Libraries keep telling us they can't staff the dull half of the job: greeting people, answering "where do I find…", shifting returned books between counter and trolley, walking the shelves to count stock. I want us to build a dual-arm wheeled service robot for that, with hands, a head that turns to whoever is talking, and a touch screen a standing visitor can use. Plan on about 50 a year.

It lives indoors among the public. It has to get through a door 900 mm clear, turn on the spot in a 1 m aisle, climb a 1 in 12 wheelchair ramp and do at least 0.8 m/s. Keep it under 1.8 m tall and 120 kg. Each hand carries 2 kg. Working alone, each arm should set a book down anywhere from 1.1 to 1.5 m above the floor, at least 150 mm beyond the robot's own front. Let other people's grippers fit too, so the arm ends in an ISO 9409-1-31.5-4-M5 flange. No cables showing on the arms. It runs three hours on a charge at 300 W average, and our docks are 48 V.

Safety matters most. It must notice people on every side and stop within half a metre from full speed. If the power goes, the arms mustn't drop. After an emergency stop, staff must be able to free somebody who is caught and push the robot away. And somebody will sit on any ledge at knee height, so assume 80 kg there.

**Design reasoning**

**What the door, the aisle and the counter fix**

With arms hanging, the shoulder barrels set the width: 2 × (350 + 38) = 776 mm, which passes the door. The base must turn within 1 m and still reach far enough fore and aft to stay upright. I make it 524 × 660 mm, or 544 × 740 mm over foam bumpers. Its farthest corner is then 435 mm from the middle, a turning circle of 870 mm.

The book heights centre on 1.3 m, so the shoulders sit at 1,303 mm on a fixed column. A lifting column would serve lower tables, but the brief doesn't ask for them, and a lift adds a guide and a drive under the heaviest moving parts.

**Keeping grip on a ramp**

Two driven wheels stand on the centreline, with a castor at each corner. Placing the driven axle 200 mm off centre would save a pair of castors but swing the far corners through 1.22 m, too wide for the aisle.

Six rigid wheels fail at the foot of a ramp: the middle pair would hang 271 × sin 2.4° = 11 mm clear with the castors turned outward. So each 150 mm hub motor rides on a sprung steel arm, 140 mm from pivot to axle, with about 12.7 mm of travel each way. The spring gives 131 N; × 190/140, plus the weight of wheel and arm, that puts about 220 N on each tyre.

Two motors of 8 N m push with 2 × 8 / 0.075 = 213 N. A loaded robot of 101 kg needs 82 N on the ramp.

**Six axes an arm, in three joint sizes**

Six axes place and turn a hand. A seventh in the upper arm would ease reaching round things, but adds another module for the shoulder to carry. The links are 250, 170 and 115 mm, and a book sits 80 mm beyond the flange: 615 mm from the shoulder pivot.

With the arm level and 2 kg held, using estimated link masses:

- Shoulder swing and raise: 12 N m from the book plus about 18.5 from the arm, about 30.5 N m in all. Rated 50.
- Elbow: about 14 N m. Rated 25.
- Wrist bend, and forearm roll with the wrist bent: about 5.5 N m. Rated 8.
- Hand roll: 3 N m for a book held 150 mm off centre. Rated 8.

All use a 100:1 strain wave reducer. The motors give 0.75, 0.4 and 0.125 N m, so 75, 40 and 12.5 N m before losses; the reducers allow 52, 31 and 10. A planetary set with 10 arcminutes of play would let the hand wander 615 × 0.0029 = 1.8 mm.

One crossed roller bearing carries each output. At the first joint, with the arm straight out sideways, it sees about 39 N m, a couple of 0.9 kN across its 42.5 mm pitch circle.

Spring-applied brakes on the motor shafts hold 80, 40 and 20 N m at the output when power fails.

**Cables through the middle**

Every joint has an 8 mm bore. Two 1.9 mm power cores and a 1.7 mm signal lead run from board to board through it: 5.5 mm side by side. Each joint has its own driver board, so no motor lead crosses a joint.

**A hand that closes round a book**

Four fingers and a thumb use six small screw actuators of 70 N. At the ends of its stroke, the lever is 5.9 mm: 70 × 5.9 / 15 = 28 N at a finger's inner pad, but only 7 N at the tip, 59 mm out. The 2 kg is therefore held in the closed hand, not pinched. The screws lock themselves, so a power cut doesn't release the book. A small link curls each fingertip, which saves a second actuator per finger.

**Column, shoulders and head**

The spine is an aluminium extrusion, 120 × 80 mm with 4 mm walls, and 1,034 mm long. Both arms forward put 61 N m on it and bend its top by about 0.2 mm. A frame of 12 mm plates under a 5 mm top plate carries both arms.

The head pans and tilts on two 2 N m servos. Two kilograms at 60 mm need 1.2 N m even lying flat.

**Seeing people, and stopping**

A laser scanner looks forward from a slot in the base; two safety scanners cover flanks and rear. Sonars, drop sensors, a slope sensor and bumpers feed the same two-channel relay. The arms move only while 1.8 m around is clear, so the counter or shelf being served must be masked out of the fields. Whoever stands behind it goes unseen, so the arm controllers need safety-rated limits on speed and force there; how low is to be measured, and how the driver boards report both on two channels has to be worked out.

With a friction of 0.5 the tyres brake with about 180 N: 1.8 m/s² on 101 kg, so 0.28 m from 1 m/s. Reaction time brings the planned figure to 0.43 m.

An emergency stop drops two contactors. Two sprung key switches in the back then lift brakes: one those of the wheels, the other those of the left or the right arm. A small 48 V reserve battery feeds both.

The hood's tray is 370 mm high, exactly where people sit. Two 5 mm aluminium plates on eight posts lie 2 mm under the ABS and take the load to the steel deck.

**Making fifty a year**

- Covers are vacuum-formed ABS, 3 mm thick after forming. This asks for draft and for openings routed afterwards. Injection tools make no sense for 50 sets.
- Arm links are sand-cast A356, 100 of each a year. Cores leave the cable passages; seats, faces and holes are machined.
- Joint housings are turned aluminium, shafts and flanges ground steel, because their seats centre the reducers.
- Most hand pieces, the neck, head and joint caps are sintered PA12, which allows undercuts and mirrored hands without tools.
- Chassis plates are laser-cut steel, the column and shoulder plates aluminium.

Motors, reducers, bearings, brakes, hub motors, actuators, servos, sensors, the reserve battery and the 48 V, 25 Ah battery are bought.

**Building it and opening it again**

Joint modules are built and calibrated aside. The floor plate gets posts, wheels, the depth camera and the rear drop sensors, then the deck; the battery slides in from the back, and electronics go on the deck. Spine, base covers, shoulder frame, torso and head follow. Each arm is built from shoulder to wrist, threading its cores, with the hands last.

Skirts and hood come off the standing robot. Reaching the battery means removing the hood, tray plates, rear scanners, rear skirt and charging contacts, which is slow.

**Check against the brief**

- Height: met with the arms lowered, 1,600 mm, and 1,615 mm with the head tilted back, under 1,800.
- Mass: estimated at 97 kg; a sum piece by piece gives 110. Under 120 either way, to be weighed. Loaded, the heavier figure means 93 N on the ramp and 0.47 m to stop on the level.
- Door and aisle: met, 776 mm in 900 and 870 mm in 1,000.
- Ramp and speed: met by calculation, 213 N against 82, and 1 m/s against 0.8.
- Reach: met with the hand level and the palm down. At 1.1 m it gets 208 mm past the bumper, and at 1.5 m √(420² − 227²) + 195 − 370 = 178 mm, or 165 mm when a book 40 mm thick lies on a shelf at that height; 150 is asked. With an upper arm of 220 mm, a level hand would get only 142 mm at 1.5 m. Both hands on one book at the centreline get only about 90 mm.
- 2 kg a hand: met at every joint by calculation; the grip is to be tested.
- Flange: partly met. Bolt circle, 20 mm pilot and pin follow the standard, but the rim is 50 mm across instead of 40, so a gripper that centres on the outside won't fit. The pilot is only 3 mm deep, so a longer spigot won't seat. The hand roll needs its own output flange, with a 40 mm rim and the standard's pilot depth, and the wrist link must end behind that rim, which now would stand only 1.5 mm out of it. A deeper pilot runs into the cable tube, which begins 4 mm behind the face; where tube and grommet then end has to be worked out.
- Hidden cables: met on the arms. In the hand, a short stretch of thin leads shows between palm and thumb.
- Screen, head and dock: met, with a touch display 1,255 mm up, 80° of pan each way and a 48 V contact block at the rear.
- Greeting, answering and counting stock: microphones, speaker and a camera 1,569 mm up are in the head. Whether that camera can read the lowest shelf from a 1 m aisle, with 20° of tilt, isn't shown; its field of view has to be worked out.
- Three hours: met by calculation, 1,200 Wh / 300 W = 4 h.
- People on every side: partly met, and missed in front. The front scanner has no safety rating; the sonars are its second channel. A third safety scanner must replace it, in a wider opening and under a hood that comes further forward, since its case is 10 mm deeper. With its front 6 mm further out, the hood keeps a step of only 14 mm below it, for two roundings that take 17; that shape has to be worked out.
- Stop in 0.5 m: planned 0.43 on the level, to be tested. Missed going down the ramp at 1 m/s: (180 − 82) / 101 = 0.97 m/s² needs about 0.67 m with the reaction time, so it slows down before the crest. The computer sees to that from its map, and the relay, with the slope sensor, holds it to 0.6 m/s: at 114 kg, 0.6² / (2 × 0.76) + 0.6 × 0.15 = 0.33 m, which leaves room for a smoother floor. If the map fails, the relay notices only on the slope, and a stop just past the crest then takes up to 0.8 m. That miss stays open: 0.5 m would take 1.43 × 114 + 93 = 256 N of braking instead of 180, so stiffer wheel springs, or a safety-rated signal ahead of the crest, must be worked out.
- Arms held without power: met, with brakes of 80, 40 and 20 N m against 30.5, 14 and 5.5. The neck has no brakes, so the head may nod.
- Freeing and pushing: met by calculation as far as lifting the brakes goes. A flat pack can't lift the brakes, but the reserve battery can: its 20 Wh feed the brakes and the opening hand of one arm, an estimated 60 W, for 20 minutes. If both arms came free at once, someone would have to hold them up, so the key frees one at a time, its motor windings shorted so that it sinks slowly; how hard staff must then push is to be tested.
- 80 kg on the ledge: estimated at 140 MPa and 3 mm for 1,000 N on a plate's corner, to be tested. The hood's rim outside the plates has only its own 3 mm of ABS and is the weak spot: there the need is missed. It needs supports from the deck that bear the same 80 kg; where they can stand between the units and their cables has to be worked out.

Other weak spots: the 75 mm castors won't climb a 20 mm step. Braking hard with both arms forward can lift the rear castors, because the sprung wheels carry part of the weight, so it drives with arms drawn in. The relay allows only a crawl of 0.1 m/s until the arm controllers report that. At 25° of backward tilt the head's yoke would just touch the neck's rim, so the tilt ends at 20° each way.

The model that follows still lacks five things: the rated limits on the arms' speed and force, the hand roll's own flange, the safety scanner in front, the supports under the hood's rim and a sure stop past a ramp's crest. All of them hold up its release.

design.py (build123d, millimetres) builds the pieces and their assembly, and ends with product, the parts list, where each made piece names the folder of its shop programs. Its other words: bodies: what moves as one, the first standing still; joins: how the copies of a body hold; joints: a tree, each at 0 in the pose drawn; stops: copies that meet at the end of a range; loops: pins that close a linkage; couples: gears, screws, belts and cables; rolls: how it runs on the floor; springs: their two ends; cables: drawn only; order: each copy with the way it comes from, and how far; show: about six seconds of the product at work; along: threaded on before the wire is fixed; yearly: how many are made in a year; spec: the ratings, loads, sizes and flows of such a product; drives: what moves each axis; tools: tool points with their payload; tolerances: datums, sizes and fits that matter, by piece. Part 1 of 5:

FILE: design.py
"""Dual-arm wheeled service robot for libraries: differential base, fixed column, two six-axis arms with hands, pan-tilt head."""

import math
from bisect import bisect
from collections import defaultdict, namedtuple
from dataclasses import dataclass
from functools import cache
from itertools import accumulate

from build123d import *


# Threads: pitch, tap drill and clearance hole by nominal size; all are coarse but M12, the thread of barrel sensors
PITCH = {2: 0.4, 2.5: 0.45, 3: 0.5, 4: 0.7, 5: 0.8, 6: 1, 8: 1.25, 10: 1.5, 12: 1}
TAP_DRILL = {2: 1.6, 2.5: 2.05, 3: 2.5, 4: 3.3, 5: 4.2, 6: 5, 8: 6.8, 10: 8.5, 12: 11}
CLEAR = {2: 2.4, 2.5: 2.9, 3: 3.4, 4: 4.5, 5: 5.5, 6: 6.6, 8: 9, 10: 11}
LEAD_IN = 0.5
EDGE_BREAK, HAND_WAY = 0.5, 60  # of the chassis plates, round the outline and round each opening so wide that a hand goes in
X, Y, Z = Vector(1, 0, 0), Vector(0, 1, 0), Vector(0, 0, 1)
BOTH = (1, -1)  # the robot's left (+x), then its right

# Formed covers
WALL, DRAFT, SEAM = 3, 1.5, 0.3
BASE_W, BASE_R, BASE_TOP, BASE_ROUND = 524, 52, 390, 46
BASE_L = 660
SKIRT_Z, SLOT_Z = 48, (151, 187)
BAND_W, BAND_Y, BAND_R, BAND_TOP = 498, 276, 40, 183  # back of the scanners' slot
BAND_RIM = 12
BAND = ((BAND_W / 2, -BAND_Y, BAND_R), (BAND_W / 2, 80, 100), (214, BAND_Y, 60))  # x, y, radius; it tapers, so that the rear scanners see along both flanks
DISH_TOP = 370
DISH_FRONT = [(-204, 420), (-190, 200, 55), (190, 200, 55), (204, 420)]  # x, z, radius
DISH_SIDE = [(-316, 150), (316, 150), (306, DISH_TOP, 60), (-290, DISH_TOP, 90)]  # y, z, radius
DISH_COVE, EDGE_R = 12, 6
WINDOW, WINDOW_Z = (92, 52), 92
SONAR, SONAR_X, SONAR_Z = (54, 32), 182, 82
DOCK, DOCK_Z = (82, 30), WINDOW_Z  # opening for the charging contacts
EDGE_LEAD, EDGE_LEAD_Z = 52, 50  # notch for the contact edge's lead
COLUMN_W, COLUMN_TOP, COLUMN_FLARE = 184, 1004, (28, 22)  # flare: radius, height
COLUMN_D, COLUMN_R = 166, 9
COLUMN_WAY = (164, 120)  # for the spine and the cooling air
PANEL_W, PANEL_T, RECESS_Z, SLIT_Z, PANEL_Z = 152, 2, 389, (391, 408), 398
SLIT_W, SLIT_R = PANEL_W - 1, 8
VENT, VENT_PITCH, VENTS = (40, 6), 11, 5
BASE_VENT, TORSO_VENT_Z = (160, 300), 1130  # y and z in the hood's right side, where nothing runs off the tray
SHOULDER_Z, TORSO_X = 1303, 228
# Torso, from the middle out: x, lower edge, half depth, height and fullness of the lower rounding
TORSO = ((0, 984, 110, 56, 4), (50, 984, 110, 56, 4), (88, 984, 110, 56, 4), (100, 987, 107, 60, 3.9), (108, 996, 103, 70, 3.7),
         (112, 1012, 101, 85, 3.5), (116, 1040, 99, 105, 3.2), (123, 1092, 96, 125, 2.8), (131, 1136, 94, 130, 2.5),
         (145, 1171, 91, 120, 2.3), (170, 1195, 86, 105, 2.1), (195, 1210, 82, 92, 2), (228, 1227, 76, 75, 2), (240, 1232, 74, 68, 2))
TORSO_TOP = ((1392, 56, 2.6), (1379, 76, 2))  # top, height and fullness of the upper rounding: in the middle and at the shoulder
TORSO_D = TORSO[0][2]
CHEST_GLASS, CHEST_Z = (168, 130), 1255
RING_D, RING_TIP, RING_W = 148, 106, 22
RING_LIP = (141.4, 6)  # the ends of both torso shells bear on it
NECK_D, NECK_WAY, BALL_D, TILT_Z = 80, 83, 100, 1476
SWITCHES = {"stop": (0, 1290), "power": (0, 1210), "reset": (45, 1290), "release": (40, 1210), "push": (-40, 1210)}  # x, z on the back
KEYS = ("release", "push")  # for the arm brakes, and for the wheel brakes
SWITCH_HOLE, SWITCH_L, STOP_L = 22.3, 34, 45
KEY_NOTCH, KEY_BARREL, KEY_L = (3.2, 12.95), 16, 45  # the key switch is kept from turning by a notch to IEC 60947-5-1
GASKET_T, GASKET_FITTED = 1, 0.85  # under each switch
POST_X = 69  # of the bosses that carry the column covers and torso shells
COLUMN_POSTS, TORSO_POSTS = {-1: (500, 900), 1: (470, 930)}, {-1: (1070, 1160), 1: (1100, 1230)}  # heights of the front and rear ones
POST_HOLE, POST_PIP = 12, (4, 0.6)  # a rear boss is located in a hole, a front one in a dimple

# Joint modules; z runs from the output face back to the driver board
RATIO = 100
TUBE_D, TUBE_BORE, TUBE_Z, BOSS_BORE, BOSS_T, BOSS_PILOT_L = 9, 8, 4, 11, 3.5, 2
SHAFT_BORE, SHAFT_END, SHAFT_STEP, SHAFT_FLAT = 10, 14, 17, 6.5  # a flat at each end drives wave generator and brake disc
SLIP, BOND, REGISTER = 0.04, 0.02, 0.01  # play of a pilot, of a bonded bearing ring, and of the seats that centre the strain wave set
RUN_OUT, AXIAL = 0.02, 0.05  # of one such seat to the next; plus or minus on the lengths that set a preload or an end play
BALL = (15, 24, 5)  # bearing 6802, sealed
BALL_BOSS, BALL_LIP = 26.4, 21
BALL_JOURNAL, CAM_SEAT = BALL[0] + 0.01, SHAFT_END + 0.01  # m5, ground
BALL_SEAT, BALL_SLIDE = BALL[1] + BOND, BALL[1] + REGISTER  # the front outer ring is bonded against a lip and holds the rotor both ways, the rear one slides
CIRCLIP_GROOVE, CIRCLIP_EDGE = (13.4, 1.1), 1.2  # DIN 471 14 x 1; it keeps the wave generator on its shaft with 2 kN
CIRCLIP_T, CIRCLIP_BACK, CIRCLIP_LUG, CIRCLIP_GAP, CIRCLIP_HOLE = 1, 2.1, 3.4, 3.3, 1.7
SPRING_PINS = {3: (0.6, 0.36, 6.32, 0.39), 2.5: (0.5, 0.3, 4.38, 0.27)}  # ISO 8752, by diameter: wall, slot as fitted, kN in double shear, grams
BOSS_PIN_L, BOSS_PIN_DEPTH = 12, 9  # the screws' friction carries the rated torque; the spring pins alone bear 1.5 times the peak
CAP_T, CAP_GAP = 3.4, 0.4  # the bearing cap clamps the split outer ring, and never lands on its housing
BUSH = (11, 6)  # outer diameter and length of the bush that steadies the cable tube
WINDING, BRAKE_L, BRAKE_FLANGE, STANDOFF_L, CAP_POST = 3.5, 9, 1.5, 3, 5
BOARD_D, BOARD_HOLE, BOARD_PCD, BOARD_FIRST = 46, TUBE_BORE, 34, 60
DRIVER_T, BOARD_T = 2, 1.6  # the driver board, and the other boards
BOARD_FLAT, LEAD_WAY = 18.5, 4.2  # the leads of motor and brake come up past the board's flat
LEAD_NOTCH = (5, 4)  # width and depth; through it the motor's leads leave the winding and pass outside the brake
BRAKE_BORE, BRAKE_RIM = 20, 2.5  # of the magnet ring, and round the disc
TERMINALS, TERMINAL_H = ((-1.5, -15), (-1.5, 15)), 3  # plus and minus; the lugs of both sides of the bus lie under one M3 screw
PLUGS = {"motor": (17, 3), "edge": (17, -9.5), "tube": (-7, 0)}  # mouths of the sockets on top of the board
NONIUS, TURN_RING, SENSOR_GAP = (16.6, 28.6), 13.5, 1.4  # the motor's encoder disc, the output's ring, and from both to the board
FLANGE_PILOT, FLANGE_PIN = 20, 5
DOWEL_GRIP = 0.01
DOWEL_SEAT, DOWEL_WAY = FLANGE_PIN - DOWEL_GRIP, FLANGE_PIN + 0.1


@dataclass(frozen=True)
class Module:
    name: str
    d: int  # seat in the link
    size: int  # of the strain wave set
    pilot: int  # of the circular spline
    spline_w: float
    cup_l: float
    boss: tuple  # flexspline: diameter, bolt circle, screw, count
    pins: tuple  # spring pins between those screws, whose heads keep them in: diameter, count
    roller: tuple  # crossed roller bearing: bore, outside, width
    seal: tuple  # lip seal: shaft, outside, width
    motor: tuple  # stator outside, stator bore, rotor bore, stack
    flange_t: int
    output: tuple  # bolt circle, screw, count
    brake_d: int
    case_l: int  # of the screws that close the module
    case: tuple  # their angles; by friction alone they hold the circular spline with 1.5 times the peak torque
    cap: tuple  # angles of the bearing cap's screws
    radial: tuple  # screws that hold it in its link: size, length, angles
    collar: tuple  # screws in the flange's rim, for a link that lies along the axis: size, length, angles
    face: int  # from the arm's middle plane back to the output face

    pcd = property(lambda m: m.d - 6)  # the circular splines are drilled to order
    teeth_d = property(lambda m: round(m.size * 2.54, 1))
    cap_z = property(lambda m: m.flange_t + 3.5)
    cap_end = property(lambda m: m.cap_z + CAP_T)
    housing_z = property(lambda m: m.cap_end + CAP_GAP)
    roller_z = property(lambda m: m.cap_z + 2)
    roller_end = property(lambda m: m.roller_z + m.roller[2])
    spline_end = property(lambda m: m.roller_end + m.cup_l)
    spline_z = property(lambda m: m.spline_end - m.spline_w)
    cam_z = property(lambda m: m.spline_z + 0.5)
    shaft_z = property(lambda m: m.cam_z - CIRCLIP_GROOVE[1] - CIRCLIP_EDGE)
    stack_z = property(lambda m: m.spline_end + 8)
    stack_end = property(lambda m: m.stack_z + m.motor[3])
    shield_z = property(lambda m: m.stack_end + 5)
    brake_z = property(lambda m: m.shield_z + 2)
    board_z = property(lambda m: m.brake_z + BRAKE_L + STANDOFF_L)
    mount_z = property(lambda m: m.roller_end + 7)
    socket = property(lambda m: m.flange_t + 2.7)
    outer = property(lambda m: m.d + 6)
    rim = property(lambda m: m.board_z + 3.5 - m.face)
    lead_r = property(lambda m: m.motor[0] / 2 + 2.3)


FOUR = (60, 120, 240, 300)
LARGE = Module("Shoulder", 70, 20, 54, 7.5, 24, (34, 24, 4, 8), (3, 4), (30, 55, 10), (37, 47, 4), (58, 43, 33, 15), 7, (46, 5, 6), 56,
               45, tuple(a + 10 * i for a in range(30, 360, 60) for i in BOTH), range(30, 360, 60), (4, 10, range(60, 301, 30)), (4, 8, range(-150, 151, 30)), 42)
MEDIUM = Module("Elbow", 60, 17, 48, 6.5, 21.5, (29, 19, 4, 6), (3, 3), (25, 41, 8), (30, 37, 4), (48, 35, 26, 13), 6, (40, 5, 4), 47,
                40, tuple(a + 15 * i for a in FOUR for i in BOTH), FOUR, (3, 8, range(90, 271, 30)), (3, 6, ()), 39)
SMALL = Module("Wrist", 50, 14, 38, 6, 19, (24, 15, 3, 6), (2.5, 3), (20, 36, 8), (24, 32, 4), (38, 25.5, 18, 10), 6, (31.5, 5, 4), 38,
               35, FOUR, FOUR, (3, 8, range(30, 360, 60)), (3, 6, range(-105, 106, 35)), 39)

# Arm: x runs along each link, z along its cross axis toward the caps
SHOULDER_X, SHOULDER_L, UPPER_L, FORE_L, WRIST_L = 350, 75, 250, 170, 115
ROLL_X = 115  # from the elbow to the forearm roll's output face
WRIST_MOUTH, SEAT_DEPTH, BOARD_ROOM = 1.5, 70, 12
WRIST_RECESS = ((84, 104), (-5, 5), (27, 28))  # a shallow oblong on the wrist's back: x, y and z
POSE = {"swing": 25, "raise": 51, "elbow": 63, "wrist": 26}
CAST_WALL, CAST_STOCK, BLEND = 4, 1.5, 5
PAD_BACK, PAD_FLOOR, CAP_H, CAP_WALL = 15, 4, 12, 1.8
SHOULDER_NECK = ((-88, -38, -88, 38, -38, 38, 2), (-74, -38, -74, 38, -38, 38, 2), (-63, -30, -63, 39, -32, 32, 2),
                 (-52, -18, -52, 42, -25, 25, 2), (-42, -14, -42, 45, -23, 23, 2), (-20, -16, -20, 47, -26, 26, 2))
UPPER_ARM = ((10, -53, 10, -34, -26, 26, 3), (36, -55, 36, -29, -26, 26, 2.8), (56, -53, 50, -13, -26, 26, 2.3),
             (72, -47, 66, 11, -30, 30, 2), (86, -43, 84, 19, -31, 31, 2), (164, -43, 164, 19, -31, 31, 2),
             (178, -46, 182, 9, -29, 29, 2), (196, -51, 200, -13, -24, 24, 2.3), (218, -53, 218, -28, -23, 23, 2.8),
             (242, -51, 242, -33, -23, 23, 3))
FOREARM = ((14, -24, 14, 42, -23, 23, 2), (32, -28, 32, 42, -27, 27, 2), (48, -28, 48, 35, -28, 28, 2),
           (70, -28, 70, 28, -28, 28, 2), (110, -28, 110, 28, -28, 28, 2))
YOKE = ((-67, -28, -67, 28, -28, 28, 2), (-59, -30, -53, 28, -28, 28, 2), (-53, -38, -46, 18, -23, 23, 2),
        (-47, -47, -40, -4, -19, 19, 2.1), (-37, -52, -32, -22, -19, 19, 2.5), (-23, -53, -20, -28, -19, 19, 2.8),
        (-8, -52, -8, -31, -19, 19, 3))
WRIST = ((10, -23, 10, 36, -21, 21, 2), (24, -26, 24, 36, -26, 26, 2), (38, -28, 38, 32, -28, 28, 2),
         (60, -28, 60, 28, -28, 28, 2), (117, -28, 117, 28, -28, 28, 2))
# Cored passages
UPPER_ROOM = ((18, -57, 18, -51, -8, 8, 2.5), (30, -52, 30, -46, -8, 8, 2.5), (40, -51, 40, -44, -9, 9, 2.5),
              (56, -49, 53, -21, -21, 21, 2.2), (71, -43, 68, 7, -26, 26, 2), (86, -39, 84, 15, -27, 27, 2),
              (164, -39, 164, 15, -27, 27, 2), (179, -42, 180, 5, -25, 25, 2), (197, -47, 198, -19, -19, 19, 2.2),
              (215, -49, 215, -42, -9, 9, 2.5), (234, -49, 234, -43, -8, 8, 2.5))
YOKE_ROOM = ((-63, -14, -63, 10, -12, 12, 2), (-57, -17, -50, 9, -12, 12, 2), (-53, -24, -44, -5, -11, 11, 2),
             (-47, -39, -37, -28, -9, 9, 2), (-37, -47, -31, -38, -8, 8, 2.2), (-26, -49, -25, -42, -7, 7, 2.5),
             (-14, -49, -14, -43, -7, 7, 2.5))

# Hand: x toward the fingers, y toward the thumb, z toward the back
PALM = ((0.5, -25, 0.5, 25, -25, 25, 2), (10, -25, 10, 25, -25, 25, 2), (27, -22, 27, 26, -29, 31, 3.1), (45, -17, 45, 27, -32, 37, 4.6),
        (64, -13, 64, 26.5, -34, 40, 5.2), (73, -11.5, 73, 25.5, -34.5, 40.5, 5.4), (84, -10, 84, 17, -35, 41, 5.5))
PALM_WALL, PALM_FLOOR, CUFF_L = 1.5, 1, 13
ADAPTER_D, ADAPTER_T, CUFF_SCREWS = 44, 9.5, (0, 90, 180, 270)
KNUCKLES = ((86, 29, 5), (90, 11.7, 1.5), (89, -5.7, -1.5), (86, -23, -5))  # x, y, splay; index finger first
PALM_SCREWS, HAND_BOARD_SCREWS, HAND_BOARD_Z = ((40, 3), (76, 3)), ((18, -13), (18, 13)), 9.5
SWING_AXIS, SWING_X, ROOT_X, ROOT_R = (20, -14.5), 27, (16.5, 36), 6.8  # the thumb's swing: y and z; drive; hub
SWING_ROOM = (7, 8.4)  # how far the palm's pocket runs past that axis, for the lever and for the actuator's fork
THUMB_KNUCKLE, THUMB_SPREAD, THENAR_X = (68, 26), 23, 64
GRIP_AT = (80, 0, -30)  # middle of what the hand holds
PALM_HOLLOW = (52, -4)  # x and y from which the palm gives way to the folded thumb
# Finger: x along it from the knuckle, y along its pins, z toward the back
FINGER_W, PROXIMAL_L, DISTAL_L, KNUCKLE_R, MIDDLE_R = 15, 30, 29, 6.9, 6.5
FINGER_RANGE, FINGER_ROOT = 85, -9.5
LEVER_R, LEVER_START, CRANK_R, CRANK_START = 8, 42, 5, 40
LUG_W, LUG_R, LUG_FLARE, THUMB_LUG_Z = 8, 4.3, 1.5, -6  # the knuckle's lug bears 40 N across the fingertip
FINGER_SLOT, FORK_SLOT = LUG_W + 0.6, 5.2  # for the lugs, and for an actuator's fork
LUG_Y, LINK_Y, LINK_T, STUD_D, PIN_D, KNUCKLE_PIN = (-LUG_W / 2, 2.7), 2.9, 1, 3.2, 2, 3  # a lug is thinner where the link lies beside it
ACTUATOR = ((-38.5, -11.5), 10, (3, 12))  # the screw's barrel: x, width, z
ACTUATOR_MOTOR, MOTOR_D, MOTOR_Z = (-38.5, -17.5), 12, 17  # motor and gears lie folded over the barrel
KEEL, KEEL_WEB, KEEL_FOOT = (-30, FINGER_ROOT), (LUG_W, (-2, PALM_FLOOR)), (11, (-4, -2))  # a finger frame's T: x; width and z of each part
ACTUATOR_EAR, ACTUATOR_SCREW, ACTUATOR_PEG, ROD_Z = -44, -41.3, -16, 7.5
GRIP_PAD, THUMB_WAY, THUMB_LEAD, THUMB_LEAD_D, THUMB_SCREW = (10, 12, 1.5), (44, 17), (-28, 3.6), 2.6, 1.3
THUMB_BALL = ((-52, -0.5, -52, 8, -3, 3, 2.5), (-49.5, -0.5, -49.5, 14, -5.6, 5.6, 2.8), (-45.5, -0.5, -45.5, 20.5, -7.3, 7.3, 3.3), (-39, -0.5, -39, 25.5, -8, 8, 3.5),
              (-18, -0.5, -18, 25.5, -8, 8, 3.5), (-13, -0.5, -13, 22.5, -7.8, 7.8, 3.5), (FINGER_ROOT, -0.5, FINGER_ROOT, 16, -7.2, 7.2, 3.5))  # along its actuator
# A finger presses with 28 N at its inner pad and 7 to 9 N at its tip: the rated 2 kg is held in the closed hand, not between the tips.

# Head, about the tilt axis
HEAD_W, HEAD_Z, HEAD_R = 280, (-6, 124), 28
HEAD_FRONT, HEAD_SEAM, HEAD_WALL = -70, -54, 2.5
HEAD_BACK = ((-54, 280, 124), (-25, 274, 122), (4, 250, 115), (33, 208, 101), (62, 146, 80))  # y, width, top
FACE_GLASS, FACE_R, FACE_Z = (250, 96), 5, 57
HEAD_SCREWS = [(i * 90, z) for z in (2, 113) for i in BOTH]  # x, z
NECK_Z, NECK_FLOOR = (-96, 30), -39
SERVO, SERVO_HORN, HORN_PCD = ((-12, 39), 21, 34), (20, 20.5), 14  # case; horn's diameter and face
SERVO_FOOT, SERVO_TAPS = 16, [(x, y) for x in (28, 35) for y in (-6, 6)]
YOKE_T, YOKE_Y, YOKE_Z, YOKE_SCREW = 2, 24, (44, 68), 11
PAN_BEARING = (25, 41, 8)
CAMERA, CAMERA_Z, PANEL_TOP = (90, 14, 11), 93, 84  # the depth camera's bar lies over the display's panel
LENSES, LENS_D, MICROPHONES = (-25, 0, 25), 7, (-38, 38)  # x of lenses and sound ports, which pass through the glass
HEAD_HUB, HUB_AT = (40, 24, 8), (34, 50)
HORN_SEAT = 2.5
SPEAKER_D, SPEAKER_X, SPEAKER_Z = 36, 42, 30

# Chassis
FLOOR_T, DECK_T, DECK_Z, DECK_GAP = 8, 8, 188, 8
DECK_TOP = DECK_Z + DECK_T
POST_D, POST_AT = 30, (215, 104)
WHEEL_D, WHEEL_W, WHEEL_X = 150, 40, 180
AXLE_D, AXLE_FLAT, WHEEL_WAY, ARM_WAY = 16, 7, (50, 160), (40, 84)
AXLE_CAP, AXLE_SCREW, AXLE_GAP = (42, 12), 14, 0.5  # two M6 press the cap on the axle's flat with 16 kN, which holds 60 N m
CASTOR_AT, CASTOR_D, CASTOR_W, CASTOR_TYRE, CASTOR_H, CASTOR_TRAIL, CASTOR_WAY = (164, 245), 75, 48, 18, 96, 26, 144
ARM_X, ARM_T, SPRING_Y, ARM_TOP = 136, 18, 50, 13
ARM_PLATE, PIVOT_PLAY = 20, 0.4  # the arm is faced on both sides, so that the pivot keeps its end play
PIVOT_Y, PIVOT_Z = -140, -12  # far ahead of the axle and low: full braking takes only 48 N off a tyre
SWING_ARM = [(-171, -24.5, 3), (-128, -24.5, 10), (-100, -13, 20), (-40, -13, 10), (-24, -24, 10), (24, -24, 10), (40, -8, 10), (70, -8, 3), (70, ARM_TOP, 3),
             (-40, ARM_TOP, 20), (-171, 0, 10)]  # y, z about the axle; heel and toe stop on the floor plate
ARM_TRAVEL = (-5.25, 5.2)  # the tyre stays on the floor at the foot and the crest of a 5 degree ramp
PIVOT_D, PIVOT_L, PIVOT_BUSH, PIVOT_BLOCK, PIVOT_SCREW = 12, 25, (14, 9, 20, 1), (20, 50, 30), 17
PIVOT_THREAD, PIVOT_HEAD = (10, 16), (18, 9)  # ISO 7379
SPRING = {"wire": 3, "outer": 34, "active_coils": 9, "free_length": 138, "fitted_length": 94}  # 220 N on each tyre; the castors carry the rest
SEAT_T = 3
BATTERY, BATTERY_Y, BATTERY_SCREWS, KEY_WAY = (190, 330, 128), 45, (75, 177), 14  # it slides out at the back; a key reaches its screws through the deck
BRACKET_Y, BRACKET, BRACKET_T, BRACKET_HOLES = BASE_L / 2 - 33, (70, 32, 58), 3, (22.5, 22)  # face; width, foot, height; x, and y in the foot
RAIL, RAIL_T, RAIL_HOLE = (380, 25, 42), 3, 5  # length, foot, height
RAIL_FOOT, RAIL_SIDE = (17, (-150, 0, 150)), (34, (30, 170))  # screws: from the corner, and along the rail
LOOM_WAY, SMALL_WAY = 24, 14  # holes for grommets
DECK_WAYS = [(132, -60, LOOM_WAY), (60, 246, LOOM_WAY), (72, -200, LOOM_WAY), (109, 0, SMALL_WAY), (-109, 0, SMALL_WAY)]  # x, y, diameter
# A scanner's head hangs through the deck into the slot: width and height of head and case, and each place with its turn
SCANNERS = {"Laser scanner": ((32, 28), (50, 40), [(0, -BAND_Y, 0)]), "Safety scanner": ((50, 32), (60, 46), [(i * 216, 284, -45 * i) for i in BOTH])}
DROP_SENSOR, DROP_AT = (12, 34), (230, 296)
# The front drop sensors look down through the slot, and meet the floor 0.53 m ahead of the castors
LOOK_AT, LOOK_DOWN, LOOK_WAY = (222, -238), 23, (20, -262)  # the bracket's front corner; degrees; width and start of the beam's notch in the deck
LOOK_SENSOR, LOOK_HOLE, LOOK_NOSE, LOOK_NUT = (18, 56), 18.5, 10, (24, 4)  # M18 x 1 barrel; its hole; how far it stands out of the bracket; across flats, thickness
LOOK_BRACKET, LOOK_HOLES, LOOK_Z = (50, 24, 34), (19, 16), 19  # width, foot, upright; x and y of its screws; the barrel's place on the upright
BUMPER_T, BUMPER_Z = 10, {-1: (34, 48), 1: (34, 74)}
BUMPER_DEPTH = 40  # at nose and tail, where the foam gives 22
CARRIER_W, CARRIER_T = 16, SKIRT_Z - FLOOR_T - BUMPER_Z[-1][0]  # it backs the front bumper below the floor plate
CARRIER_SCREWS = (70, (-30, -170))  # x at the nose, y along the sides
TRAY, TRAY_T, TRAY_Y, TRAY_WAY = (370, 215), 5, 20, (164, 80)  # two plates that meet at TRAY_Y bear whoever sits or steps on the hood's tray
TRAY_POST_D, TRAY_POSTS = 16, [(i * x, y) for x, y in ((72, 175), (125, 55)) for i in BOTH]
TRAY_GAP, SEAM_TAPE = 2, (100, 20, 3)  # foam, squeezed into the gap, seals the hood's seam
TRAY_Z = DISH_TOP - WALL - TRAY_GAP - TRAY_T
# Column and shoulder frame
FOOT, FOOT_T, FOOT_BOLTS = 200, 12, 85
SPINE, SPINE_WALL, SPINE_PORTS, LOOM_Z = (120, 80), 4, (50, 30), 250
FRAME, FRAME_T, TOP_W, TOP_T, CHEEK_SCREW = (300, 98), 12, 80, 5, 31
FRAME_Z = (SHOULDER_Z - FRAME[1] / 2, SHOULDER_Z + FRAME[1] / 2)
SPINE_Z = (DECK_TOP + FOOT_T, FRAME_Z[0] - FRAME_T)
BAR, BAR_T, BAR_SCREW = (156, 20), 5, 30
ARM_FOOT = (60, 80, 96)  # pilot, bolt circle, flange
ARM_BASE_STEP = (82, 222)  # diameter and end of the shoulder ring's seat
PAN_FLANGE, PAN_PCD, PAN_SEAT = 62, 55, 5
PAN_TOP = FRAME_Z[1] + TOP_T + PAN_SEAT + PAN_BEARING[2]
PAN_HORN_Z = FRAME_Z[1] + SERVO_HORN[1] - SERVO[2] / 2
POWER_BOARD, POWER_BOARD_X, POWER_BOARD_HOLES = (64, 90), 96, (27, 40)
# Units on the deck: places, width, length, height, grams, what is bought
EAR, EAR_T = 7, 2
UNITS = {"Computer": ([(0, -174)], 110, 110, 72, 1500, "embedded AI computer 19 V 60 W with fan, Ethernet, USB, serial ports and Wi-Fi"),
         "Ethernet switch": ([(-118, -180)], 60, 100, 26, 220, "8-port Ethernet switch 12 V 4 W"),
         "Inertial unit": ([(105, -135)], 30, 30, 12, 25, "6-axis inertial sensor, USB"),
         "Fuse block": ([(125, -208), (200, 155), (-195, -165)], 45, 50, 30, 120, "6-way mini blade fuse block 58 V 40 A"),  # battery, drives, 12 V
         "Arm controller": ([(195, 0), (-195, 0)], 70, 130, 40, 420, "arm motion controller 24 V 10 W, Ethernet to CAN, with terminator, two-channel stop input, standstill output and arms-in output"),
         "Wheel driver": ([(-122, 170)], 70, 110, 32, 400,
                          "dual hub motor servo driver 48 V 2 x 15 A with 24 V logic, safe stop input, safe torque off, safe brake outputs, release input that feeds the brakes, and encoder outputs"),
         "Brake chopper": ([(122, 160)], 70, 110, 45, 550, "brake chopper 57 V 100 W with inrush limiter 40 A"),
         "Logic converter": ([(195, -165)], 56, 60, 28, 260, "DC converter 48 V to 19 V 5 A and 12 V 8 A"),
         "Control converter": ([(-200, 162)], 40, 58, 22, 140, "DC converter 48 V to 24 V, limited to 4 A"),
         "Neck converter": ([(-135, 275)], 40, 36, 20, 80, "DC converter 48 V to 12 V, limited to 3 A"),
         "Safety relay": ([(35, 162)], 45, 90, 70, 300, "configurable two-channel safety relay 24 V with speed and direction monitor"),
         "Charge diode": ([(112, 269)], 40, 50, 22, 90, "ideal diode module 60 V 20 A"),
         "Contactor": ([(-35, 136), (-35, 206)], 45, 36, 55, 320, "DC changeover contactor 48 V 50 A, 24 V coil, with mirror contact"),
         "Discharge resistor": ([(0, 269)], 30, 50, 16, 50, "aluminium-housed resistor 1 ohm 50 W"),
         "Reserve battery": ([(-65, 275)], 80, 36, 56, 220, "reserve battery 48 V 20 Wh with charger and output diode"),
         "Slope sensor": ([(-122, -80)], 30, 30, 15, 30, "two-channel slope switch 24 V, corrected by gyroscope")}
FAN, FAN_HOLE = (60, 15, 50), 4.3

SCREEN_T, SCREEN_SCREWS = 10, 37.5  # VESA 75
# Screw heads: diameter, height
HEADS = {"ISO4762": {2: (3.8, 2), 2.5: (4.5, 2.5), 3: (5.5, 3), 4: (7, 4), 5: (8.5, 5), 6: (10, 6), 8: (13, 8)},
         "ISO7380": {3: (5.7, 1.65), 4: (7.6, 2.2), 6: (10.5, 3.3), 8: (14, 4.4)},
         "ISO10642": {3: (6.72, 1.86), 4: (8.96, 2.48)}, "ISO4026": {3: (3, 0)}, "TAPPING": {2.2: (4.2, 1.8), 2.9: (5.5, 2.4), 4.2: (8, 3.5)}}
SINK = {3: 7, 4: 9}  # countersinks

# Cables
BUS_D, SIGNAL_D, PHASE_D, BEND_R = 1.9, 1.7, 1.3, 3.2  # cores of 1.3 mm2, the signal lead, cores of 0.5 mm2; bend radius in diameters
SERVO_LEAD = ("red", "black", "white")
LEAD_X, BUS_LANES, NECK_MOUTH = 21.3, {-1: -4, 1: 4, 0: -7.7}, 9.3  # where motor leads and bus pass a board's flat, and how far under it the bus leaves
NECK_LOOP = (70, 1374)  # y and z of the loose loop that lets the head pan
SOCKETS = {"48 V": (-22, 0), "12 V": (-14, 36), "release": (0, -38), "chest": (0, 38), "head": (14, 38), "left arm": (24, -12), "right arm": (24, 12),
           "left CAN": (14, -38), "right CAN": (-14, -38), "left signal": (14, -28), "right signal": (-14, -28)}  # on the distribution board


# ---------------------------------------------------------------- features

CUT, KEEP = Mode.SUBTRACT, Mode.INTERSECT
Bore = namedtuple("Bore", "at along d depth tap blind sink ream", defaults=(False, False, 0, False))


def circle_of(pcd, count, z=0.0, first=0.0):
    """Points evenly spaced on a bolt circle."""
    return [polar(pcd / 2, first + k * 360 / count, z) for k in range(count)]


def polar(r, degrees, z=0.0):
    return Vector(r * math.cos(math.radians(degrees)), r * math.sin(math.radians(degrees)), z)


def corners_of(x, y, z=0.0):
    return [Vector(i * x, j * y, z) for i in BOTH for j in BOTH]


def chamfered(profile):
    """The (radius, z) corners of a turned profile that is given as (diameter, z) or (diameter, z, chamfer)."""
    points, out = [Vector(p[0] / 2, p[1]) for p in profile], []
    for k, (p, here) in enumerate(zip(profile, points)):
        beside = (points[k - 1], points[(k + 1) % len(points)])
        out += [here + (q - here).normalized() * p[2] for q in beside] if len(p) > 2 else [here]
    return [(p.X, p.Y) for p in out]


def turned(profile, mode=Mode.ADD, on=Plane.XY, rounds=()):
    """Revolves a profile about the plane's normal; rounds are (diameter, z, radius) of corners to fillet."""
    with BuildSketch(Plane(on.origin, on.x_dir, -on.y_dir)) as section:
        with BuildLine():
            Polyline(chamfered(profile), close=True)
        make_face()
        for d, z, radius in rounds:
            fillet(section.vertices().sort_by_distance((d / 2, z, 0))[0], radius)
    revolve(section.sketch, Axis(on.origin, on.z_dir), mode=mode)


def ring(bore, outer, z0, z1, mode=Mode.ADD):
    turned([(bore, z0), (outer, z0), (outer, z1), (bore, z1)], mode)


def rod(d, start, end, mode=Mode.ADD):
    way = Vector(end) - Vector(start)
    with Locations(Plane(Vector(start), z_dir=way)):
        Cylinder(d / 2, way.length, align=(Align.CENTER, Align.CENTER, Align.MIN), mode=mode)


def block(x, y, z, r=0.0, mode=Mode.ADD, on=Plane.XY):
    """A box with its upright edges rounded by r; x, y and z are each (from, to), or a size about zero."""
    (x0, x1), (y0, y1), (z0, z1) = (sorted(v) if isinstance(v, tuple) else (-v / 2, v / 2) for v in (x, y, z))
    with BuildSketch(on.offset(z0)) as plan:
        with Locations(((x0 + x1) / 2, (y0 + y1) / 2)):
            if r:
                RectangleRounded(x1 - x0, y1 - y0, r)
            else:
                Rectangle(x1 - x0, y1 - y0)
    extrude(plan.sketch, z1 - z0, mode=mode)


def prism(outline, z, on=Plane.XY, grow=0.0, mode=Mode.ADD):
    """Extrudes an outline of (u, v) or (u, v, corner radius) from z[0] to z[1] along the plane's normal."""
    with BuildSketch(on.offset(z[0])) as plan:
        with BuildLine():
            Polyline([p[:2] for p in outline], close=True)
        make_face()
        for u, v, radius in (p for p in outline if len(p) > 2):
            fillet(plan.vertices().sort_by_distance((u, v, 0))[0], radius)
        if grow:
            offset(amount=grow, kind=Kind.INTERSECTION)
    extrude(plan.sketch, z[1] - z[0], dir=on.z_dir, mode=mode)


def drafted(plan, z, inset):
    """A plan that rises from z[0] to z[1] with the forming draft."""
    extrude(Plane.XY.offset(z[0]) * plan(inset), z[1] - z[0] - inset, dir=Z, taper=DRAFT)


def drill_depth(hole):
    """A blind thread is drilled two pitches deeper than it is tapped, a blind reamed hole 1 deeper."""
    return hole.depth + hole.blind * (2 * PITCH[hole.d] if hole.tap else 1.0 * hole.ream)


def drill_size(hole):
    return TAP_DRILL[hole.d] if hole.tap else round(hole.d - 0.2 * hole.ream, 1)


def drill(holes):
    """Cuts plain, tapped, reamed and countersunk holes; blind ones end in the drill's point."""
    tools = []
    for h in holes:
        r, core, deep = h.d / 2, drill_size(h) / 2, drill_depth(h)
        mouth = [(h.sink / 2 + 0.5, -0.5), (r, h.sink / 2 - r)] if h.sink else [(r, -0.5)]
        floor = [(core, h.depth), (core, deep)] * (deep > h.depth) + [(0, deep + 0.6 * core * h.blind)]
        side = Wire.make_polygon([(u, 0, v) for u, v in [(0, -0.5), *mouth, (r, h.depth), *floor]])
        tools.append(Plane(Vector(h.at), z_dir=h.along) * Solid.revolve(Face(side), 360, Axis.Z))
    add(tools, mode=CUT)


def faired(rows, count, lead):
    """Rows at even steps on curves that pass through the given ones without overshoot; the first lead columns set the pace."""
    steps = [math.dist(a[:lead], b[:lead]) ** 0.7 for a, b in zip(rows, rows[1:])]
    rates = [[(v - u) / h for u, v in zip(a, b)] for a, b, h in zip(rows, rows[1:], steps)]
    inner = [[2 * p * q / (p + q) if p * q > 0 else 0 for p, q in zip(a, b)] for a, b in zip(rates, rates[1:])]
    slopes, marks, out = [rates[0], *inner, rates[-1]], [0, *accumulate(steps)], []
    for s in (i * marks[-1] / (count - 1) for i in range(count)):
        k = min(bisect(marks, s), len(steps)) - 1
        t, h = (s - marks[k]) / steps[k], steps[k]
        out.append([(1 - t) ** 2 * ((1 + 2 * t) * a + t * h * p) + t * t * ((3 - 2 * t) * b + (t - 1) * h * q)
                    for a, b, p, q in zip(rows[k], rows[k + 1], slopes[k], slopes[k + 1])])
    return out


def oval(turn, n):
    """A point of the unit superellipse: n is 2 for a circle, 4 for nearly a square."""
    c, s = math.cos(turn), math.sin(turn)
    size = (abs(c) ** n + abs(s) ** n) ** (1 / n)
    return c / size, s / size


def lofted(grid, wall, closed):
    """The solid through sections of points, or the room that a wall of even thickness leaves inside it."""
    wires = []
    for i, row in enumerate(grid):
        n, middle, points = len(row), sum(row, Vector()) / len(row), []
        along = grid[i + 1] if 0 < i < len(grid) - 1 else None
        for j, p in enumerate(row):
            across = row[(j + 1) % n] - row[j - 1] if closed else row[min(j + 1, n - 1)] - row[max(j - 1, 0)]
            onward = along[j] - grid[i - 1][j] if along else (row[0] - middle).cross(row[n // 4] - middle)
            normal = across.cross(onward).normalized()
            points.append(p + normal * math.copysign(wall, normal.dot(middle - p)))
        edges = [Edge.make_spline(points, periodic=closed, parameters=list(range(n + closed)))]
        wires.append(Wire(edges if closed else [*edges, Edge.make_line(points[-1], points[0])]))
    return Solid.make_loft(wires)


@cache
def limb(rows, wall=0.0):
    """A smooth body through rows (x and z of the rear line, x and z of the front line, y from, y to, fullness)."""
    grid = []
    for x0, z0, x1, z1, y0, y1, n in faired(rows, 36, 4):
        middle, up = Vector(x0 + x1, y0 + y1, z0 + z1) / 2, Vector(x1 - x0, 0, z1 - z0) / 2
        grid.append([middle - up * c + Y * (s * (y1 - y0) / 2) for c, s in (oval(k * math.pi / 11, n) for k in range(22))])
    return lofted(grid, wall, True)


# ---------------------------------------------------------------- formed covers


def base_plan(inset):
    with BuildSketch() as plan:
        RectangleRounded(BASE_W - 2 * inset, BASE_L - 2 * inset, BASE_R - inset)
    return plan.sketch


def band_plan(inset):
    corners = [*BAND, *((-x, y, r) for x, y, r in BAND[::-1])]
    with BuildSketch() as plan:
        Polygon([p[:2] for p in corners], align=None)
        if inset:
            offset(amount=-inset, kind=Kind.INTERSECTION)
        for x, y, r in (p for p in corners if p[2] > inset):
            fillet(plan.vertices().sort_by_distance((x, y, 0))[0], r - inset)
    return plan.sketch


@cache
def base_form(inset):
    """The base's hood with its dish: the outside, or with an inset of one wall the forming tool."""
    with BuildPart() as dish:
        prism(DISH_FRONT, (-BASE_L, BASE_L), Plane.XZ, inset)
        prism(DISH_SIDE, (-BASE_W, BASE_W), Plane.YZ, -inset, CUT)
        fillet([e for e in dish.edges() if e.bounding_box().max.Y < BASE_L / 2 and e.bounding_box().min.Y > -BASE_L / 2
                and e.bounding_box().size.X < 2 * DISH_FRONT[2][0] - 60], DISH_COVE + inset)
    with BuildPart() as hood:
        drafted(base_plan, (SLOT_Z[1], BASE_TOP), inset)
        fillet(hood.edges().group_by(Axis.Z)[-1], BASE_ROUND - inset)
        add(dish.part, mode=CUT)
        fillet(hood.edges(Select.NEW), EDGE_R - inset)
    return hood.part


def vent_slots(middle):
    """Lower and upper edge of each slot of a vent."""
    return [(c - VENT[1] / 2, c + VENT[1] / 2) for c in (middle + (k - VENTS // 2) * VENT_PITCH for k in range(VENTS))]


def about(middle, size):
    return middle - size / 2, middle + size / 2


def rail_plane(side, z):
    """Where a cover rail stands against the wall, on the floor plate or the deck; its x points outward."""
    lean = (z - SLOT_Z[1] if z > SLOT_Z[1] else 0) * math.tan(math.radians(DRAFT))
    return Plane((side * (BASE_W / 2 - WALL - lean), 0, z), side * X, Z)


RAIL_UP, RAIL_OUT = Z.rotate(Axis.Y, -DRAFT), X.rotate(Axis.Y, -DRAFT)


def side_holes(end, z):
    """Two screws on each side hold a front (-1) or rear (1) cover to the rails that stand at height z."""
    return [Bore(on.from_local_coords(RAIL_UP * RAIL_SIDE[0] + RAIL_OUT * WALL) + Y * (end * y), on.origin - on.from_local_coords(RAIL_OUT), RAIL_HOLE, WALL + 1)
            for on in (rail_plane(side, z) for side in BOTH) for y in RAIL_SIDE[1]]


def vent_plane():
    """The middle of the hood's vent, on the outside; its y points up the wall and its z outward."""
    y, z = BASE_VENT
    return Plane((rail_plane(-1, z).origin.X - WALL, y, z), -Y, (-RAIL_OUT.X, 0, RAIL_OUT.Z))


def base_cover_holes(end):
    on = vent_plane()
    return side_holes(end, DECK_TOP) + [Bore(on.from_local_coords(p), -on.z_dir, CLEAR[4], WALL + 1) for p in fan_screws() if end > 0]


def make_base_cover(end):
    """The front (-1) or rear (1) half of the hood."""
    with BuildPart() as cover:
        add(base_form(0))
        add(base_form(WALL), mode=CUT)
        block(2 * BASE_W, (end * SEAM, end * BASE_L), (0, 2 * BASE_TOP), mode=KEEP)
        block(*COLUMN_WAY, about(DISH_TOP, 20), 10, CUT)
        for slot in vent_slots(BASE_VENT[1]) * (end > 0):
            block(about(BASE_VENT[0], VENT[0]), slot, about(-BASE_W / 2, 20), 2.5, CUT, Plane.YZ)
        drill(base_cover_holes(end))
    return cover.part


@cache
def skirt_form(inset):
    with BuildPart() as skirt:
        drafted(base_plan, (SKIRT_Z, SLOT_Z[0]), inset)
        fillet(skirt.edges().group_by(Axis.Z)[-1], EDGE_R - inset)
        drafted(band_plan, (SLOT_Z[0] - 10, BAND_TOP), inset)
        fillet(skirt.edges(Select.NEW), 2 + inset)
        fillet(skirt.edges().group_by(Axis.Z)[-1], EDGE_R - inset)
    return skirt.part


def skirt_openings(side):
    """Width and height ranges of the openings in the front (-1) or rear (1) wall."""
    notch = (about(EDGE_LEAD, 9), (SKIRT_Z - 8, SKIRT_Z + 3.5))
    if side > 0:
        return [notch, (about(0, DOCK[0]), about(DOCK_Z, DOCK[1]))]
    return [notch, (about(0, WINDOW[0]), about(WINDOW_Z, WINDOW[1])), *((about(i * SONAR_X, SONAR[0]), about(SONAR_Z, SONAR[1])) for i in BOTH)]


def scanner_notch():
    d, low = SCANNERS["Laser scanner"][0]
    return about(0, d + 4), about(-BAND_Y, d + 12), (DECK_Z - low - 3, DECK_Z)


def skirt_half(side):
    with BuildPart() as skirt:
        add(skirt_form(0))
        add(skirt_form(WALL), mode=CUT)
        extrude(Plane.XY.offset(BAND_TOP) * band_plan(BAND_RIM), 10, both=True, mode=CUT)
        block(2 * BASE_W, (side * SEAM, side * BASE_L), (SKIRT_Z + SEAM, BASE_TOP), mode=KEEP)
        for x, z in skirt_openings(side):
            block(x, z, about(-side * BASE_L / 2, 30), 4, CUT, Plane.XZ)
        if side < 0:
            block(*scanner_notch(), 6, CUT)
        drill(side_holes(side, SKIRT_Z))
    return skirt.part


def make_front_skirt():
    return skirt_half(-1)


def make_rear_skirt():
    return skirt_half(1)


@cache
def column_form(side, inset):
    """Half of the column with its flared foot; the front (-1) has the panel's recess."""
    half, depth, (flare, high) = COLUMN_W / 2, COLUMN_D / 2 + PANEL_T * (side < 0), COLUMN_FLARE
    lean, foot = math.tan(math.radians(DRAFT)), DISH_TOP + high - flare
    back, nose = (half + 60 * lean, -side * 60), (half - depth * lean, side * depth)
    with BuildPart() as column:
        block(250, 250, (foot - 20, foot - inset))
        prism([(*back, 10), (*nose, COLUMN_R), (-nose[0], nose[1], COLUMN_R), (-back[0], back[1], 10)],
              (foot - 10, COLUMN_TOP + 20), grow=-inset)
        fillet(column.edges(Select.NEW), flare + inset)
        fillet(column.edges().group_by(Axis.Z)[-1], 8 - inset)
        if side < 0:
            wider = 0.45 * inset
            with BuildSketch(Plane.XZ.offset(depth - PANEL_T - inset)):
                with Locations((0, RECESS_Z - wider)):
                    RectangleRounded(PANEL_W + 1 + 2 * wider, COLUMN_TOP, 8 + wider, align=(Align.CENTER, Align.MIN))
            extrude(amount=PANEL_T + 2, taper=-57, mode=CUT)
    return column.part


def column_half(side):
    with BuildPart() as cover:
        add(column_form(side, 0))
        block(2 * COLUMN_W, (side * SEAM, side * COLUMN_D), (DISH_TOP + SEAM, COLUMN_TOP), mode=KEEP)
        add(column_form(side, WALL), mode=CUT)
        if side < 0:
            block(SLIT_W, SLIT_Z, about(COLUMN_D / 2, 20), SLIT_R, CUT, Plane.XZ)  # the air slit runs up round the panel's corners
        drill(boss_holes(COLUMN_POSTS, side, COLUMN_D / 2))
    return cover.part


def boss_places(posts, side, depth, x=POST_X):
    return [Vector(i * x, side * depth, z) for z in posts[side] for i in BOTH]


def boss_holes(posts, side, depth):
    """What locates the bosses of a cover whose outside lies at depth."""
    if side > 0:
        return [Bore(p, -Y, POST_HOLE, WALL + 1) for p in boss_places(posts, side, depth)]
    return [Bore(p, -Y, *POST_PIP, blind=True) for p in boss_places(posts, side, depth - WALL)]


def make_front_column_cover():
    return column_half(-1)


def make_rear_column_cover():
    return column_half(1)


def make_column_panel():
    with BuildPart() as panel:
        block(PANEL_W, (0, COLUMN_TOP - PANEL_Z), (0, PANEL_T), 10)
    return panel.part


def evenly(line, count):
    """Points that part a finely drawn line into equal lengths."""
    run = [0, *accumulate((b - a).length for a, b in zip(line, line[1:]))]
    spots = [(min(bisect(run, s), len(run) - 1) - 1, s) for s in (run[-1] * k / count for k in range(count + 1))]
    return [line[i] + (line[i + 1] - line[i]) * ((s - run[i]) / (run[i + 1] - run[i])) for i, s in spots]


@cache
def torso_form(side, inset):
    """The front (-1) or rear (1) half of the torso; it runs on past the parting and the shoulders."""
    half, grid = faired(TORSO, 34, 2), []
    for x, z0, depth, low, n_low in [[-r[0], *r[1:]] for r in half[:0:-1]] + half:
        z1, high, n_high = (a + (b - a) * (x / TORSO_X) ** 2 for a, b in zip(*TORSO_TOP))
        lean = depth * math.tan(math.radians(2 * DRAFT))
        inward = lean * max(-1, min(1, x / 100))
        under = [(s, z0 + lean * s + (low - lean) * (1 - c)) for c, s in [(1, -0.1), *(oval(k * math.pi / 120, n_low) for k in range(61))]]
        over = [(s, z1 - lean * s - (high - lean) * (1 - c)) for c, s in [(1, -0.1), *(oval(k * math.pi / 120, n_high) for k in range(61))]]
        under, over = ([Vector(x - inward * s, side * depth * s, z) for s, z in line] for line in (under + over[-1:], over[::-1]))
        grid.append(evenly(under, 24) + evenly(over, 12)[1:])
    return lofted(grid, inset, False)


def column_way(side):
    """Width, depth and corner radius of the torso's opening round the column."""
    return COLUMN_W + 3, COLUMN_D + 3 + 2 * PANEL_T * (side < 0), COLUMN_R + 1


def torso_half(side):
    width, depth, r = column_way(side)
    add(torso_form(side, 0))
    block(2 * TORSO_X, (side * SEAM, side * 2 * TORSO_D), about(SHOULDER_Z, 800), mode=KEEP)
    add(torso_form(side, WALL), mode=CUT)
    block(width, depth, (TORSO[0][1] - 10, COLUMN_TOP + 8), r, CUT)
    rod(NECK_WAY, (0, 0, TORSO_TOP[0][0] - 20), (0, 0, TILT_Z), CUT)
    drill(boss_holes(TORSO_POSTS, side, TORSO_D))


def make_front_torso_shell():
    with BuildPart() as shell:
        torso_half(-1)
        block(CHEST_GLASS[0] + 1, about(CHEST_Z, CHEST_GLASS[1] + 1), about(TORSO_D, 30), 6, CUT, Plane.XZ)
    return shell.part


def key_notch(name):
    """From and to in x and z."""
    x, z = SWITCHES[name]
    return about(x, KEY_NOTCH[0]), (z + SWITCH_HOLE / 2 - 3, z + KEY_NOTCH[1])


def make_rear_torso_shell():
    with BuildPart() as shell:
        torso_half(1)
        with BuildSketch(Plane.XZ.offset(-TORSO_D - 10)):
            with Locations(*SWITCHES.values()):
                Circle(SWITCH_HOLE / 2)
            with Locations([(0, sum(slot) / 2) for slot in vent_slots(TORSO_VENT_Z)]):
                RectangleRounded(*VENT, 2.5)
        extrude(amount=20, mode=CUT)
        for name in KEYS:
            block(*key_notch(name), about(-TORSO_D, 20), 1, CUT, Plane.XZ)
    return shell.part


# ---------------------------------------------------------------- joint modules


def flange_seats(m):
    """Diameter, from and to of the bearing's journal and the flexspline's pilot, which are ground true to each other."""
    return (m.roller[0] - BOND, m.roller_z, m.roller_end), (BOSS_BORE - REGISTER, m.roller_end, m.roller_end + BOSS_PILOT_L)


def flange_profile(m, stock=0.0):
    """The flexspline's boss lies flat on the journal's end, which is flush with the bearing's bonded inner ring."""
    end, (journal, pilot) = m.roller_end, (d + 2 * stock for d, _, _ in flange_seats(m))
    return [(FLANGE_PILOT, 0, LEAD_IN), (m.d - SLIP, 0, LEAD_IN), (m.d - SLIP, m.flange_t, 0.3), (m.seal[0], m.flange_t),
            (m.seal[0], m.roller_z, LEAD_IN), (journal, m.roller_z), (journal, end, 0.3 + stock), (pilot, end),
            (pilot, end + BOSS_PILOT_L, 0.3 + stock), (TUBE_D, end + BOSS_PILOT_L, 0.3), (TUBE_D, TUBE_Z), (TUBE_BORE, TUBE_Z),
            (TUBE_BORE, 3, LEAD_IN), (FLANGE_PILOT, 3)]


def boss_pins(m, z):
    return circle_of(m.boss[1], m.pins[1], z, 180 / m.boss[3])


def flange_holes(m):
    """The screws in the rim leave a gap, so that a link goes on one way only."""
    (pcd, screw, count), (size, length, angles) = m.output, m.collar
    return [*(Bore(p, Z, screw, m.flange_t, tap=True) for p in circle_of(pcd, count, 0, 180 / count)),
            Bore(polar(pcd / 2, 0), Z, DOWEL_SEAT, m.flange_t, ream=True),
            *(Bore(p, -Z, m.boss[2], 7.5, tap=True, blind=True) for p in circle_of(m.boss[1], m.boss[3], m.roller_end)),
            *(Bore(p, -Z, m.pins[0], BOSS_PIN_DEPTH, blind=True) for p in boss_pins(m, m.roller_end)),
            *(Bore(polar(m.d / 2, a, m.flange_t / 2), -polar(1, a), size, length - 3 + 1.6 * PITCH[size], tap=True, blind=True) for a in angles)]


def make_output_flange(m):
    with BuildPart() as flange:
        turned(flange_profile(m))
        drill(flange_holes(m))
    return flange.part


def case_points(m, z):
    return [polar(m.pcd / 2, a, z) for a in m.case]


def cap_points(m, z):
    return [polar(m.pcd / 2, a, z) for a in m.cap]


def bearing_cap_profile(m):
    front, back = m.flange_t + 0.5, m.cap_end
    return [(m.seal[1], front, 0.3), (m.pcd - 6, front, 0.3), (m.pcd - 6, m.cap_z), (m.d + 2, m.cap_z, 0.3), (m.d + 2, back, 0.2),
            (m.roller[1], back, 0.3), (m.roller[1], m.roller_z), (m.seal[1], m.roller_z)]

def bearing_cap_holes(m):
    return [Bore(p, Z, CLEAR[2.5], CAP_T) for p in cap_points(m, m.cap_z)]


def make_bearing_cap(m):
    with BuildPart() as cap:
        turned(bearing_cap_profile(m))
        drill(bearing_cap_holes(m))
    return cap.part


def bearing_housing_profile(m):
    front, back, lip = m.housing_z, m.spline_z + 1.5, m.roller[1] - 4
    return [(m.roller[1], front, 0.3), (m.d - SLIP, front, 0.3), (m.d - SLIP, back, 0.3), (m.pilot, back, 0.3),
            (m.pilot, m.roller_end + 1.5), (lip, m.roller_end + 1.5), (lip, m.roller_end), (m.roller[1], m.roller_end)]


def bearing_housing_holes(m):
    back = m.spline_z + 1.5
    grip = back - (m.brake_z + BRAKE_FLANGE - m.case_l)
    return [*(Bore(p, Z, 2.5, 5, tap=True, blind=True) for p in cap_points(m, m.housing_z)),
            *(Bore(p, -Z, 3, grip + 1, tap=True, blind=True) for p in case_points(m, back)),
            *(Bore(polar(m.d / 2, a, m.mount_z), -polar(1, a), m.radial[0], (m.d - m.pilot) / 2 + 0.2, tap=True) for a in m.radial[2])]


def make_bearing_housing(m):
    with BuildPart() as housing:
        turned(bearing_housing_profile(m))
        drill(bearing_housing_holes(m))
    return housing.part


def motor_housing_profile(m):
    c, room = m.spline_end, m.motor[0] - 1
    return [(m.pilot, c - 1, 0.3), (m.d - SLIP, c - 1, 0.3), (m.d - SLIP, m.shield_z, LEAD_IN), (m.motor[0] + SLIP, m.shield_z, 0.3),
            (m.motor[0] + SLIP, m.stack_z), (room, m.stack_z), (room, c + 6.5), (BALL_SEAT, c + 6.5, 0.3), (BALL_SEAT, c + 1.5),
            (BALL_LIP, c + 1.5), (BALL_LIP, c + 0.5), (m.pilot, c + 0.5)]


def winding_groove(m):
    """Inner and outer diameter, floor and mouth of the room for the front end winding."""
    return BALL_BOSS, m.motor[0] - 1, m.stack_z - WINDING - 1, m.spline_end + 6.5


def lead_notch(m):
    """From and to in x, y and z."""
    return (m.motor[0] / 2 - 3, m.lead_r + LEAD_WAY / 2), about(0, LEAD_NOTCH[0]), (m.shield_z - LEAD_NOTCH[1], m.shield_z)


def motor_housing_holes(m):
    return [Bore(p, -Z, 3.2, m.shield_z - m.spline_end + 1) for p in case_points(m, m.shield_z)]


def make_motor_housing(m):
    with BuildPart() as housing:
        turned(motor_housing_profile(m))
        ring(*winding_groove(m), CUT)
        block(*lead_notch(m), 2, CUT)
        drill(motor_housing_holes(m))
    return housing.part


def end_shield_profile(m):
    e, spigot, pilot = m.stack_end, m.shield_z - 0.9, m.motor[0] + SLIP - REGISTER
    return [(BALL_SLIDE, e + 0.5, 0.3), (BALL_BOSS, e + 0.5), (BALL_BOSS, spigot), (pilot, spigot, 0.2), (pilot, m.shield_z),
            (m.d - 0.5, m.shield_z), (m.d - 0.5, m.brake_z, 0.3), (BALL_LIP, m.brake_z), (BALL_LIP, e + 6), (BALL_SLIDE, e + 6)]


def end_shield_holes(m):
    return [*(Bore(p, -Z, 3.2, 2) for p in case_points(m, m.brake_z)), Bore((m.lead_r, 0, m.brake_z), -Z, LEAD_WAY, 2)]


def make_end_shield(m):
    with BuildPart() as shield:
        turned(end_shield_profile(m))
        drill(end_shield_holes(m))
    return shield.part


def journals(m):
    """From and to of the two bearing seats; the flats run from them to the shaft's ends."""
    return (m.spline_end + 1, m.spline_end + 6.5), (m.stack_end + 0.5, m.brake_z + 1.5)


def rotor_shaft_profile(m, stock=0.0):
    ((a, b), (c, d)), end, journal, seat = journals(m), SHAFT_END - SLIP, BALL_JOURNAL + 2 * stock, m.motor[2]
    front, back, cam = m.shaft_z, m.brake_z + 7.5, CAM_SEAT + 2 * stock
    return [(SHAFT_BORE, front, 0.3), (cam, front, LEAD_IN + stock), (cam, a), (journal, a, 0.2 + stock), (journal, b),
            (SHAFT_STEP, b), (SHAFT_STEP, b + 0.5), (seat + 2, b + 0.5), (seat + 2, m.stack_z), (seat - SLIP, m.stack_z),
            (seat - SLIP, m.stack_end, 0.2), (SHAFT_STEP, m.stack_end), (SHAFT_STEP, c), (journal, c), (journal, d, 0.2 + stock),
            (end, d), (end, back, LEAD_IN), (BUSH[0], back, 0.3), (BUSH[0], back - BUSH[1]), (SHAFT_BORE, back - BUSH[1])]


def make_rotor_shaft(m):
    with BuildPart() as shaft:
        turned(rotor_shaft_profile(m))
        ring(CIRCLIP_GROOVE[0], SHAFT_STEP, m.cam_z - CIRCLIP_GROOVE[1], m.cam_z, CUT)
        for z in ((0, journals(m)[0][0]), (journals(m)[1][1], m.board_z)):
            block((SHAFT_FLAT, SHAFT_END), SHAFT_END, z, mode=CUT)
    return shaft.part


def cable_tube_profile(m):
    end = m.board_z - 1.5
    return [(TUBE_BORE, TUBE_Z), (TUBE_D - SLIP, TUBE_Z), (TUBE_D - SLIP, end), (TUBE_BORE, end)]


def make_cable_tube(m):
    with BuildPart() as tube:
        turned(cable_tube_profile(m))
    return tube.part


def board_posts(z=0.0):
    return circle_of(BOARD_PCD, 3, z, BOARD_FIRST)


def make_driver_board():
    with BuildPart() as board:
        ring(BOARD_HOLE, BOARD_D, 0, DRIVER_T)
        block((BOARD_FLAT, BOARD_D), BOARD_D, (0, DRIVER_T), mode=CUT)
        drill([Bore(p, Z, 2.2, DRIVER_T) for p in board_posts()] + [Bore(p, Z, 3.2, DRIVER_T) for p in TERMINALS])
    return board.part


def make_circular_spline(m):
    with BuildPart() as spline:
        ring(m.teeth_d + 0.1, m.pilot - SLIP, m.spline_z, m.spline_end)
        ring(m.pilot - 1, m.d - 0.1, m.spline_z + 1.5, m.spline_end - 1)
        drill([Bore(p, Z, CLEAR[3], m.spline_w) for p in case_points(m, m.spline_z)])
    return spline.part


def make_flexspline(m):
    d, z = m.teeth_d - 0.2, m.roller_end
    with BuildPart() as cup:
        turned([(BOSS_BORE, z), (m.boss[0], z), (m.boss[0], z + 2.5), (d, z + 2.5, 1.2), (d, m.spline_end), (d - 1.2, m.spline_end),
                (d - 1.2, z + 3, 1), (m.boss[0], z + 3), (m.boss[0], z + BOSS_T), (BOSS_BORE, z + BOSS_T)])
        drill([Bore(p, Z, m.boss[2] + 0.3, BOSS_T) for p in circle_of(m.boss[1], m.boss[3], z)])
        drill([Bore(p, Z, m.pins[0], BOSS_T) for p in boss_pins(m, z)])  # H12; the bore alone centres the cup, and the pins give by what the holes stray
    return cup.part


def flatted_hub(d, z0, z1):
    ring(SHAFT_END, d, z0, z1)
    block((SHAFT_FLAT + SLIP / 2, SHAFT_END / 2 + 0.5), 6, (z0, z1))


def make_wave_generator(m):
    with BuildPart() as cam:
        ring(SHAFT_END, m.teeth_d - 1.6, m.cam_z, m.spline_end - 0.3)
        flatted_hub(BALL_LIP - 2, m.cam_z, m.spline_end + 1)
        ring(m.teeth_d - 8, m.teeth_d - 4, m.spline_end - 2, m.spline_end, CUT)
    return cam.part


def make_circlip():
    """Its gap lies over the shaft's flat."""
    inner, beside = CIRCLIP_GROOVE[0] / 2, (CIRCLIP_GAP + CIRCLIP_LUG) / 2
    with BuildPart() as clip:
        with BuildSketch():
            with Locations((-0.2 * CIRCLIP_BACK, 0)):
                Circle(inner + 0.8 * CIRCLIP_BACK)
            Rectangle(2 * inner, CIRCLIP_GAP + 2 * CIRCLIP_LUG, align=(Align.MIN, Align.CENTER))
            Circle(inner + CIRCLIP_LUG, mode=KEEP)
            Circle(inner, mode=CUT)
            Rectangle(2 * inner, CIRCLIP_GAP, align=(Align.MIN, Align.CENTER), mode=CUT)
            with Locations([(inner + 1, j * beside) for j in BOTH]):
                Circle(CIRCLIP_HOLE / 2, mode=CUT)
        extrude(amount=CIRCLIP_T)
    return clip.part
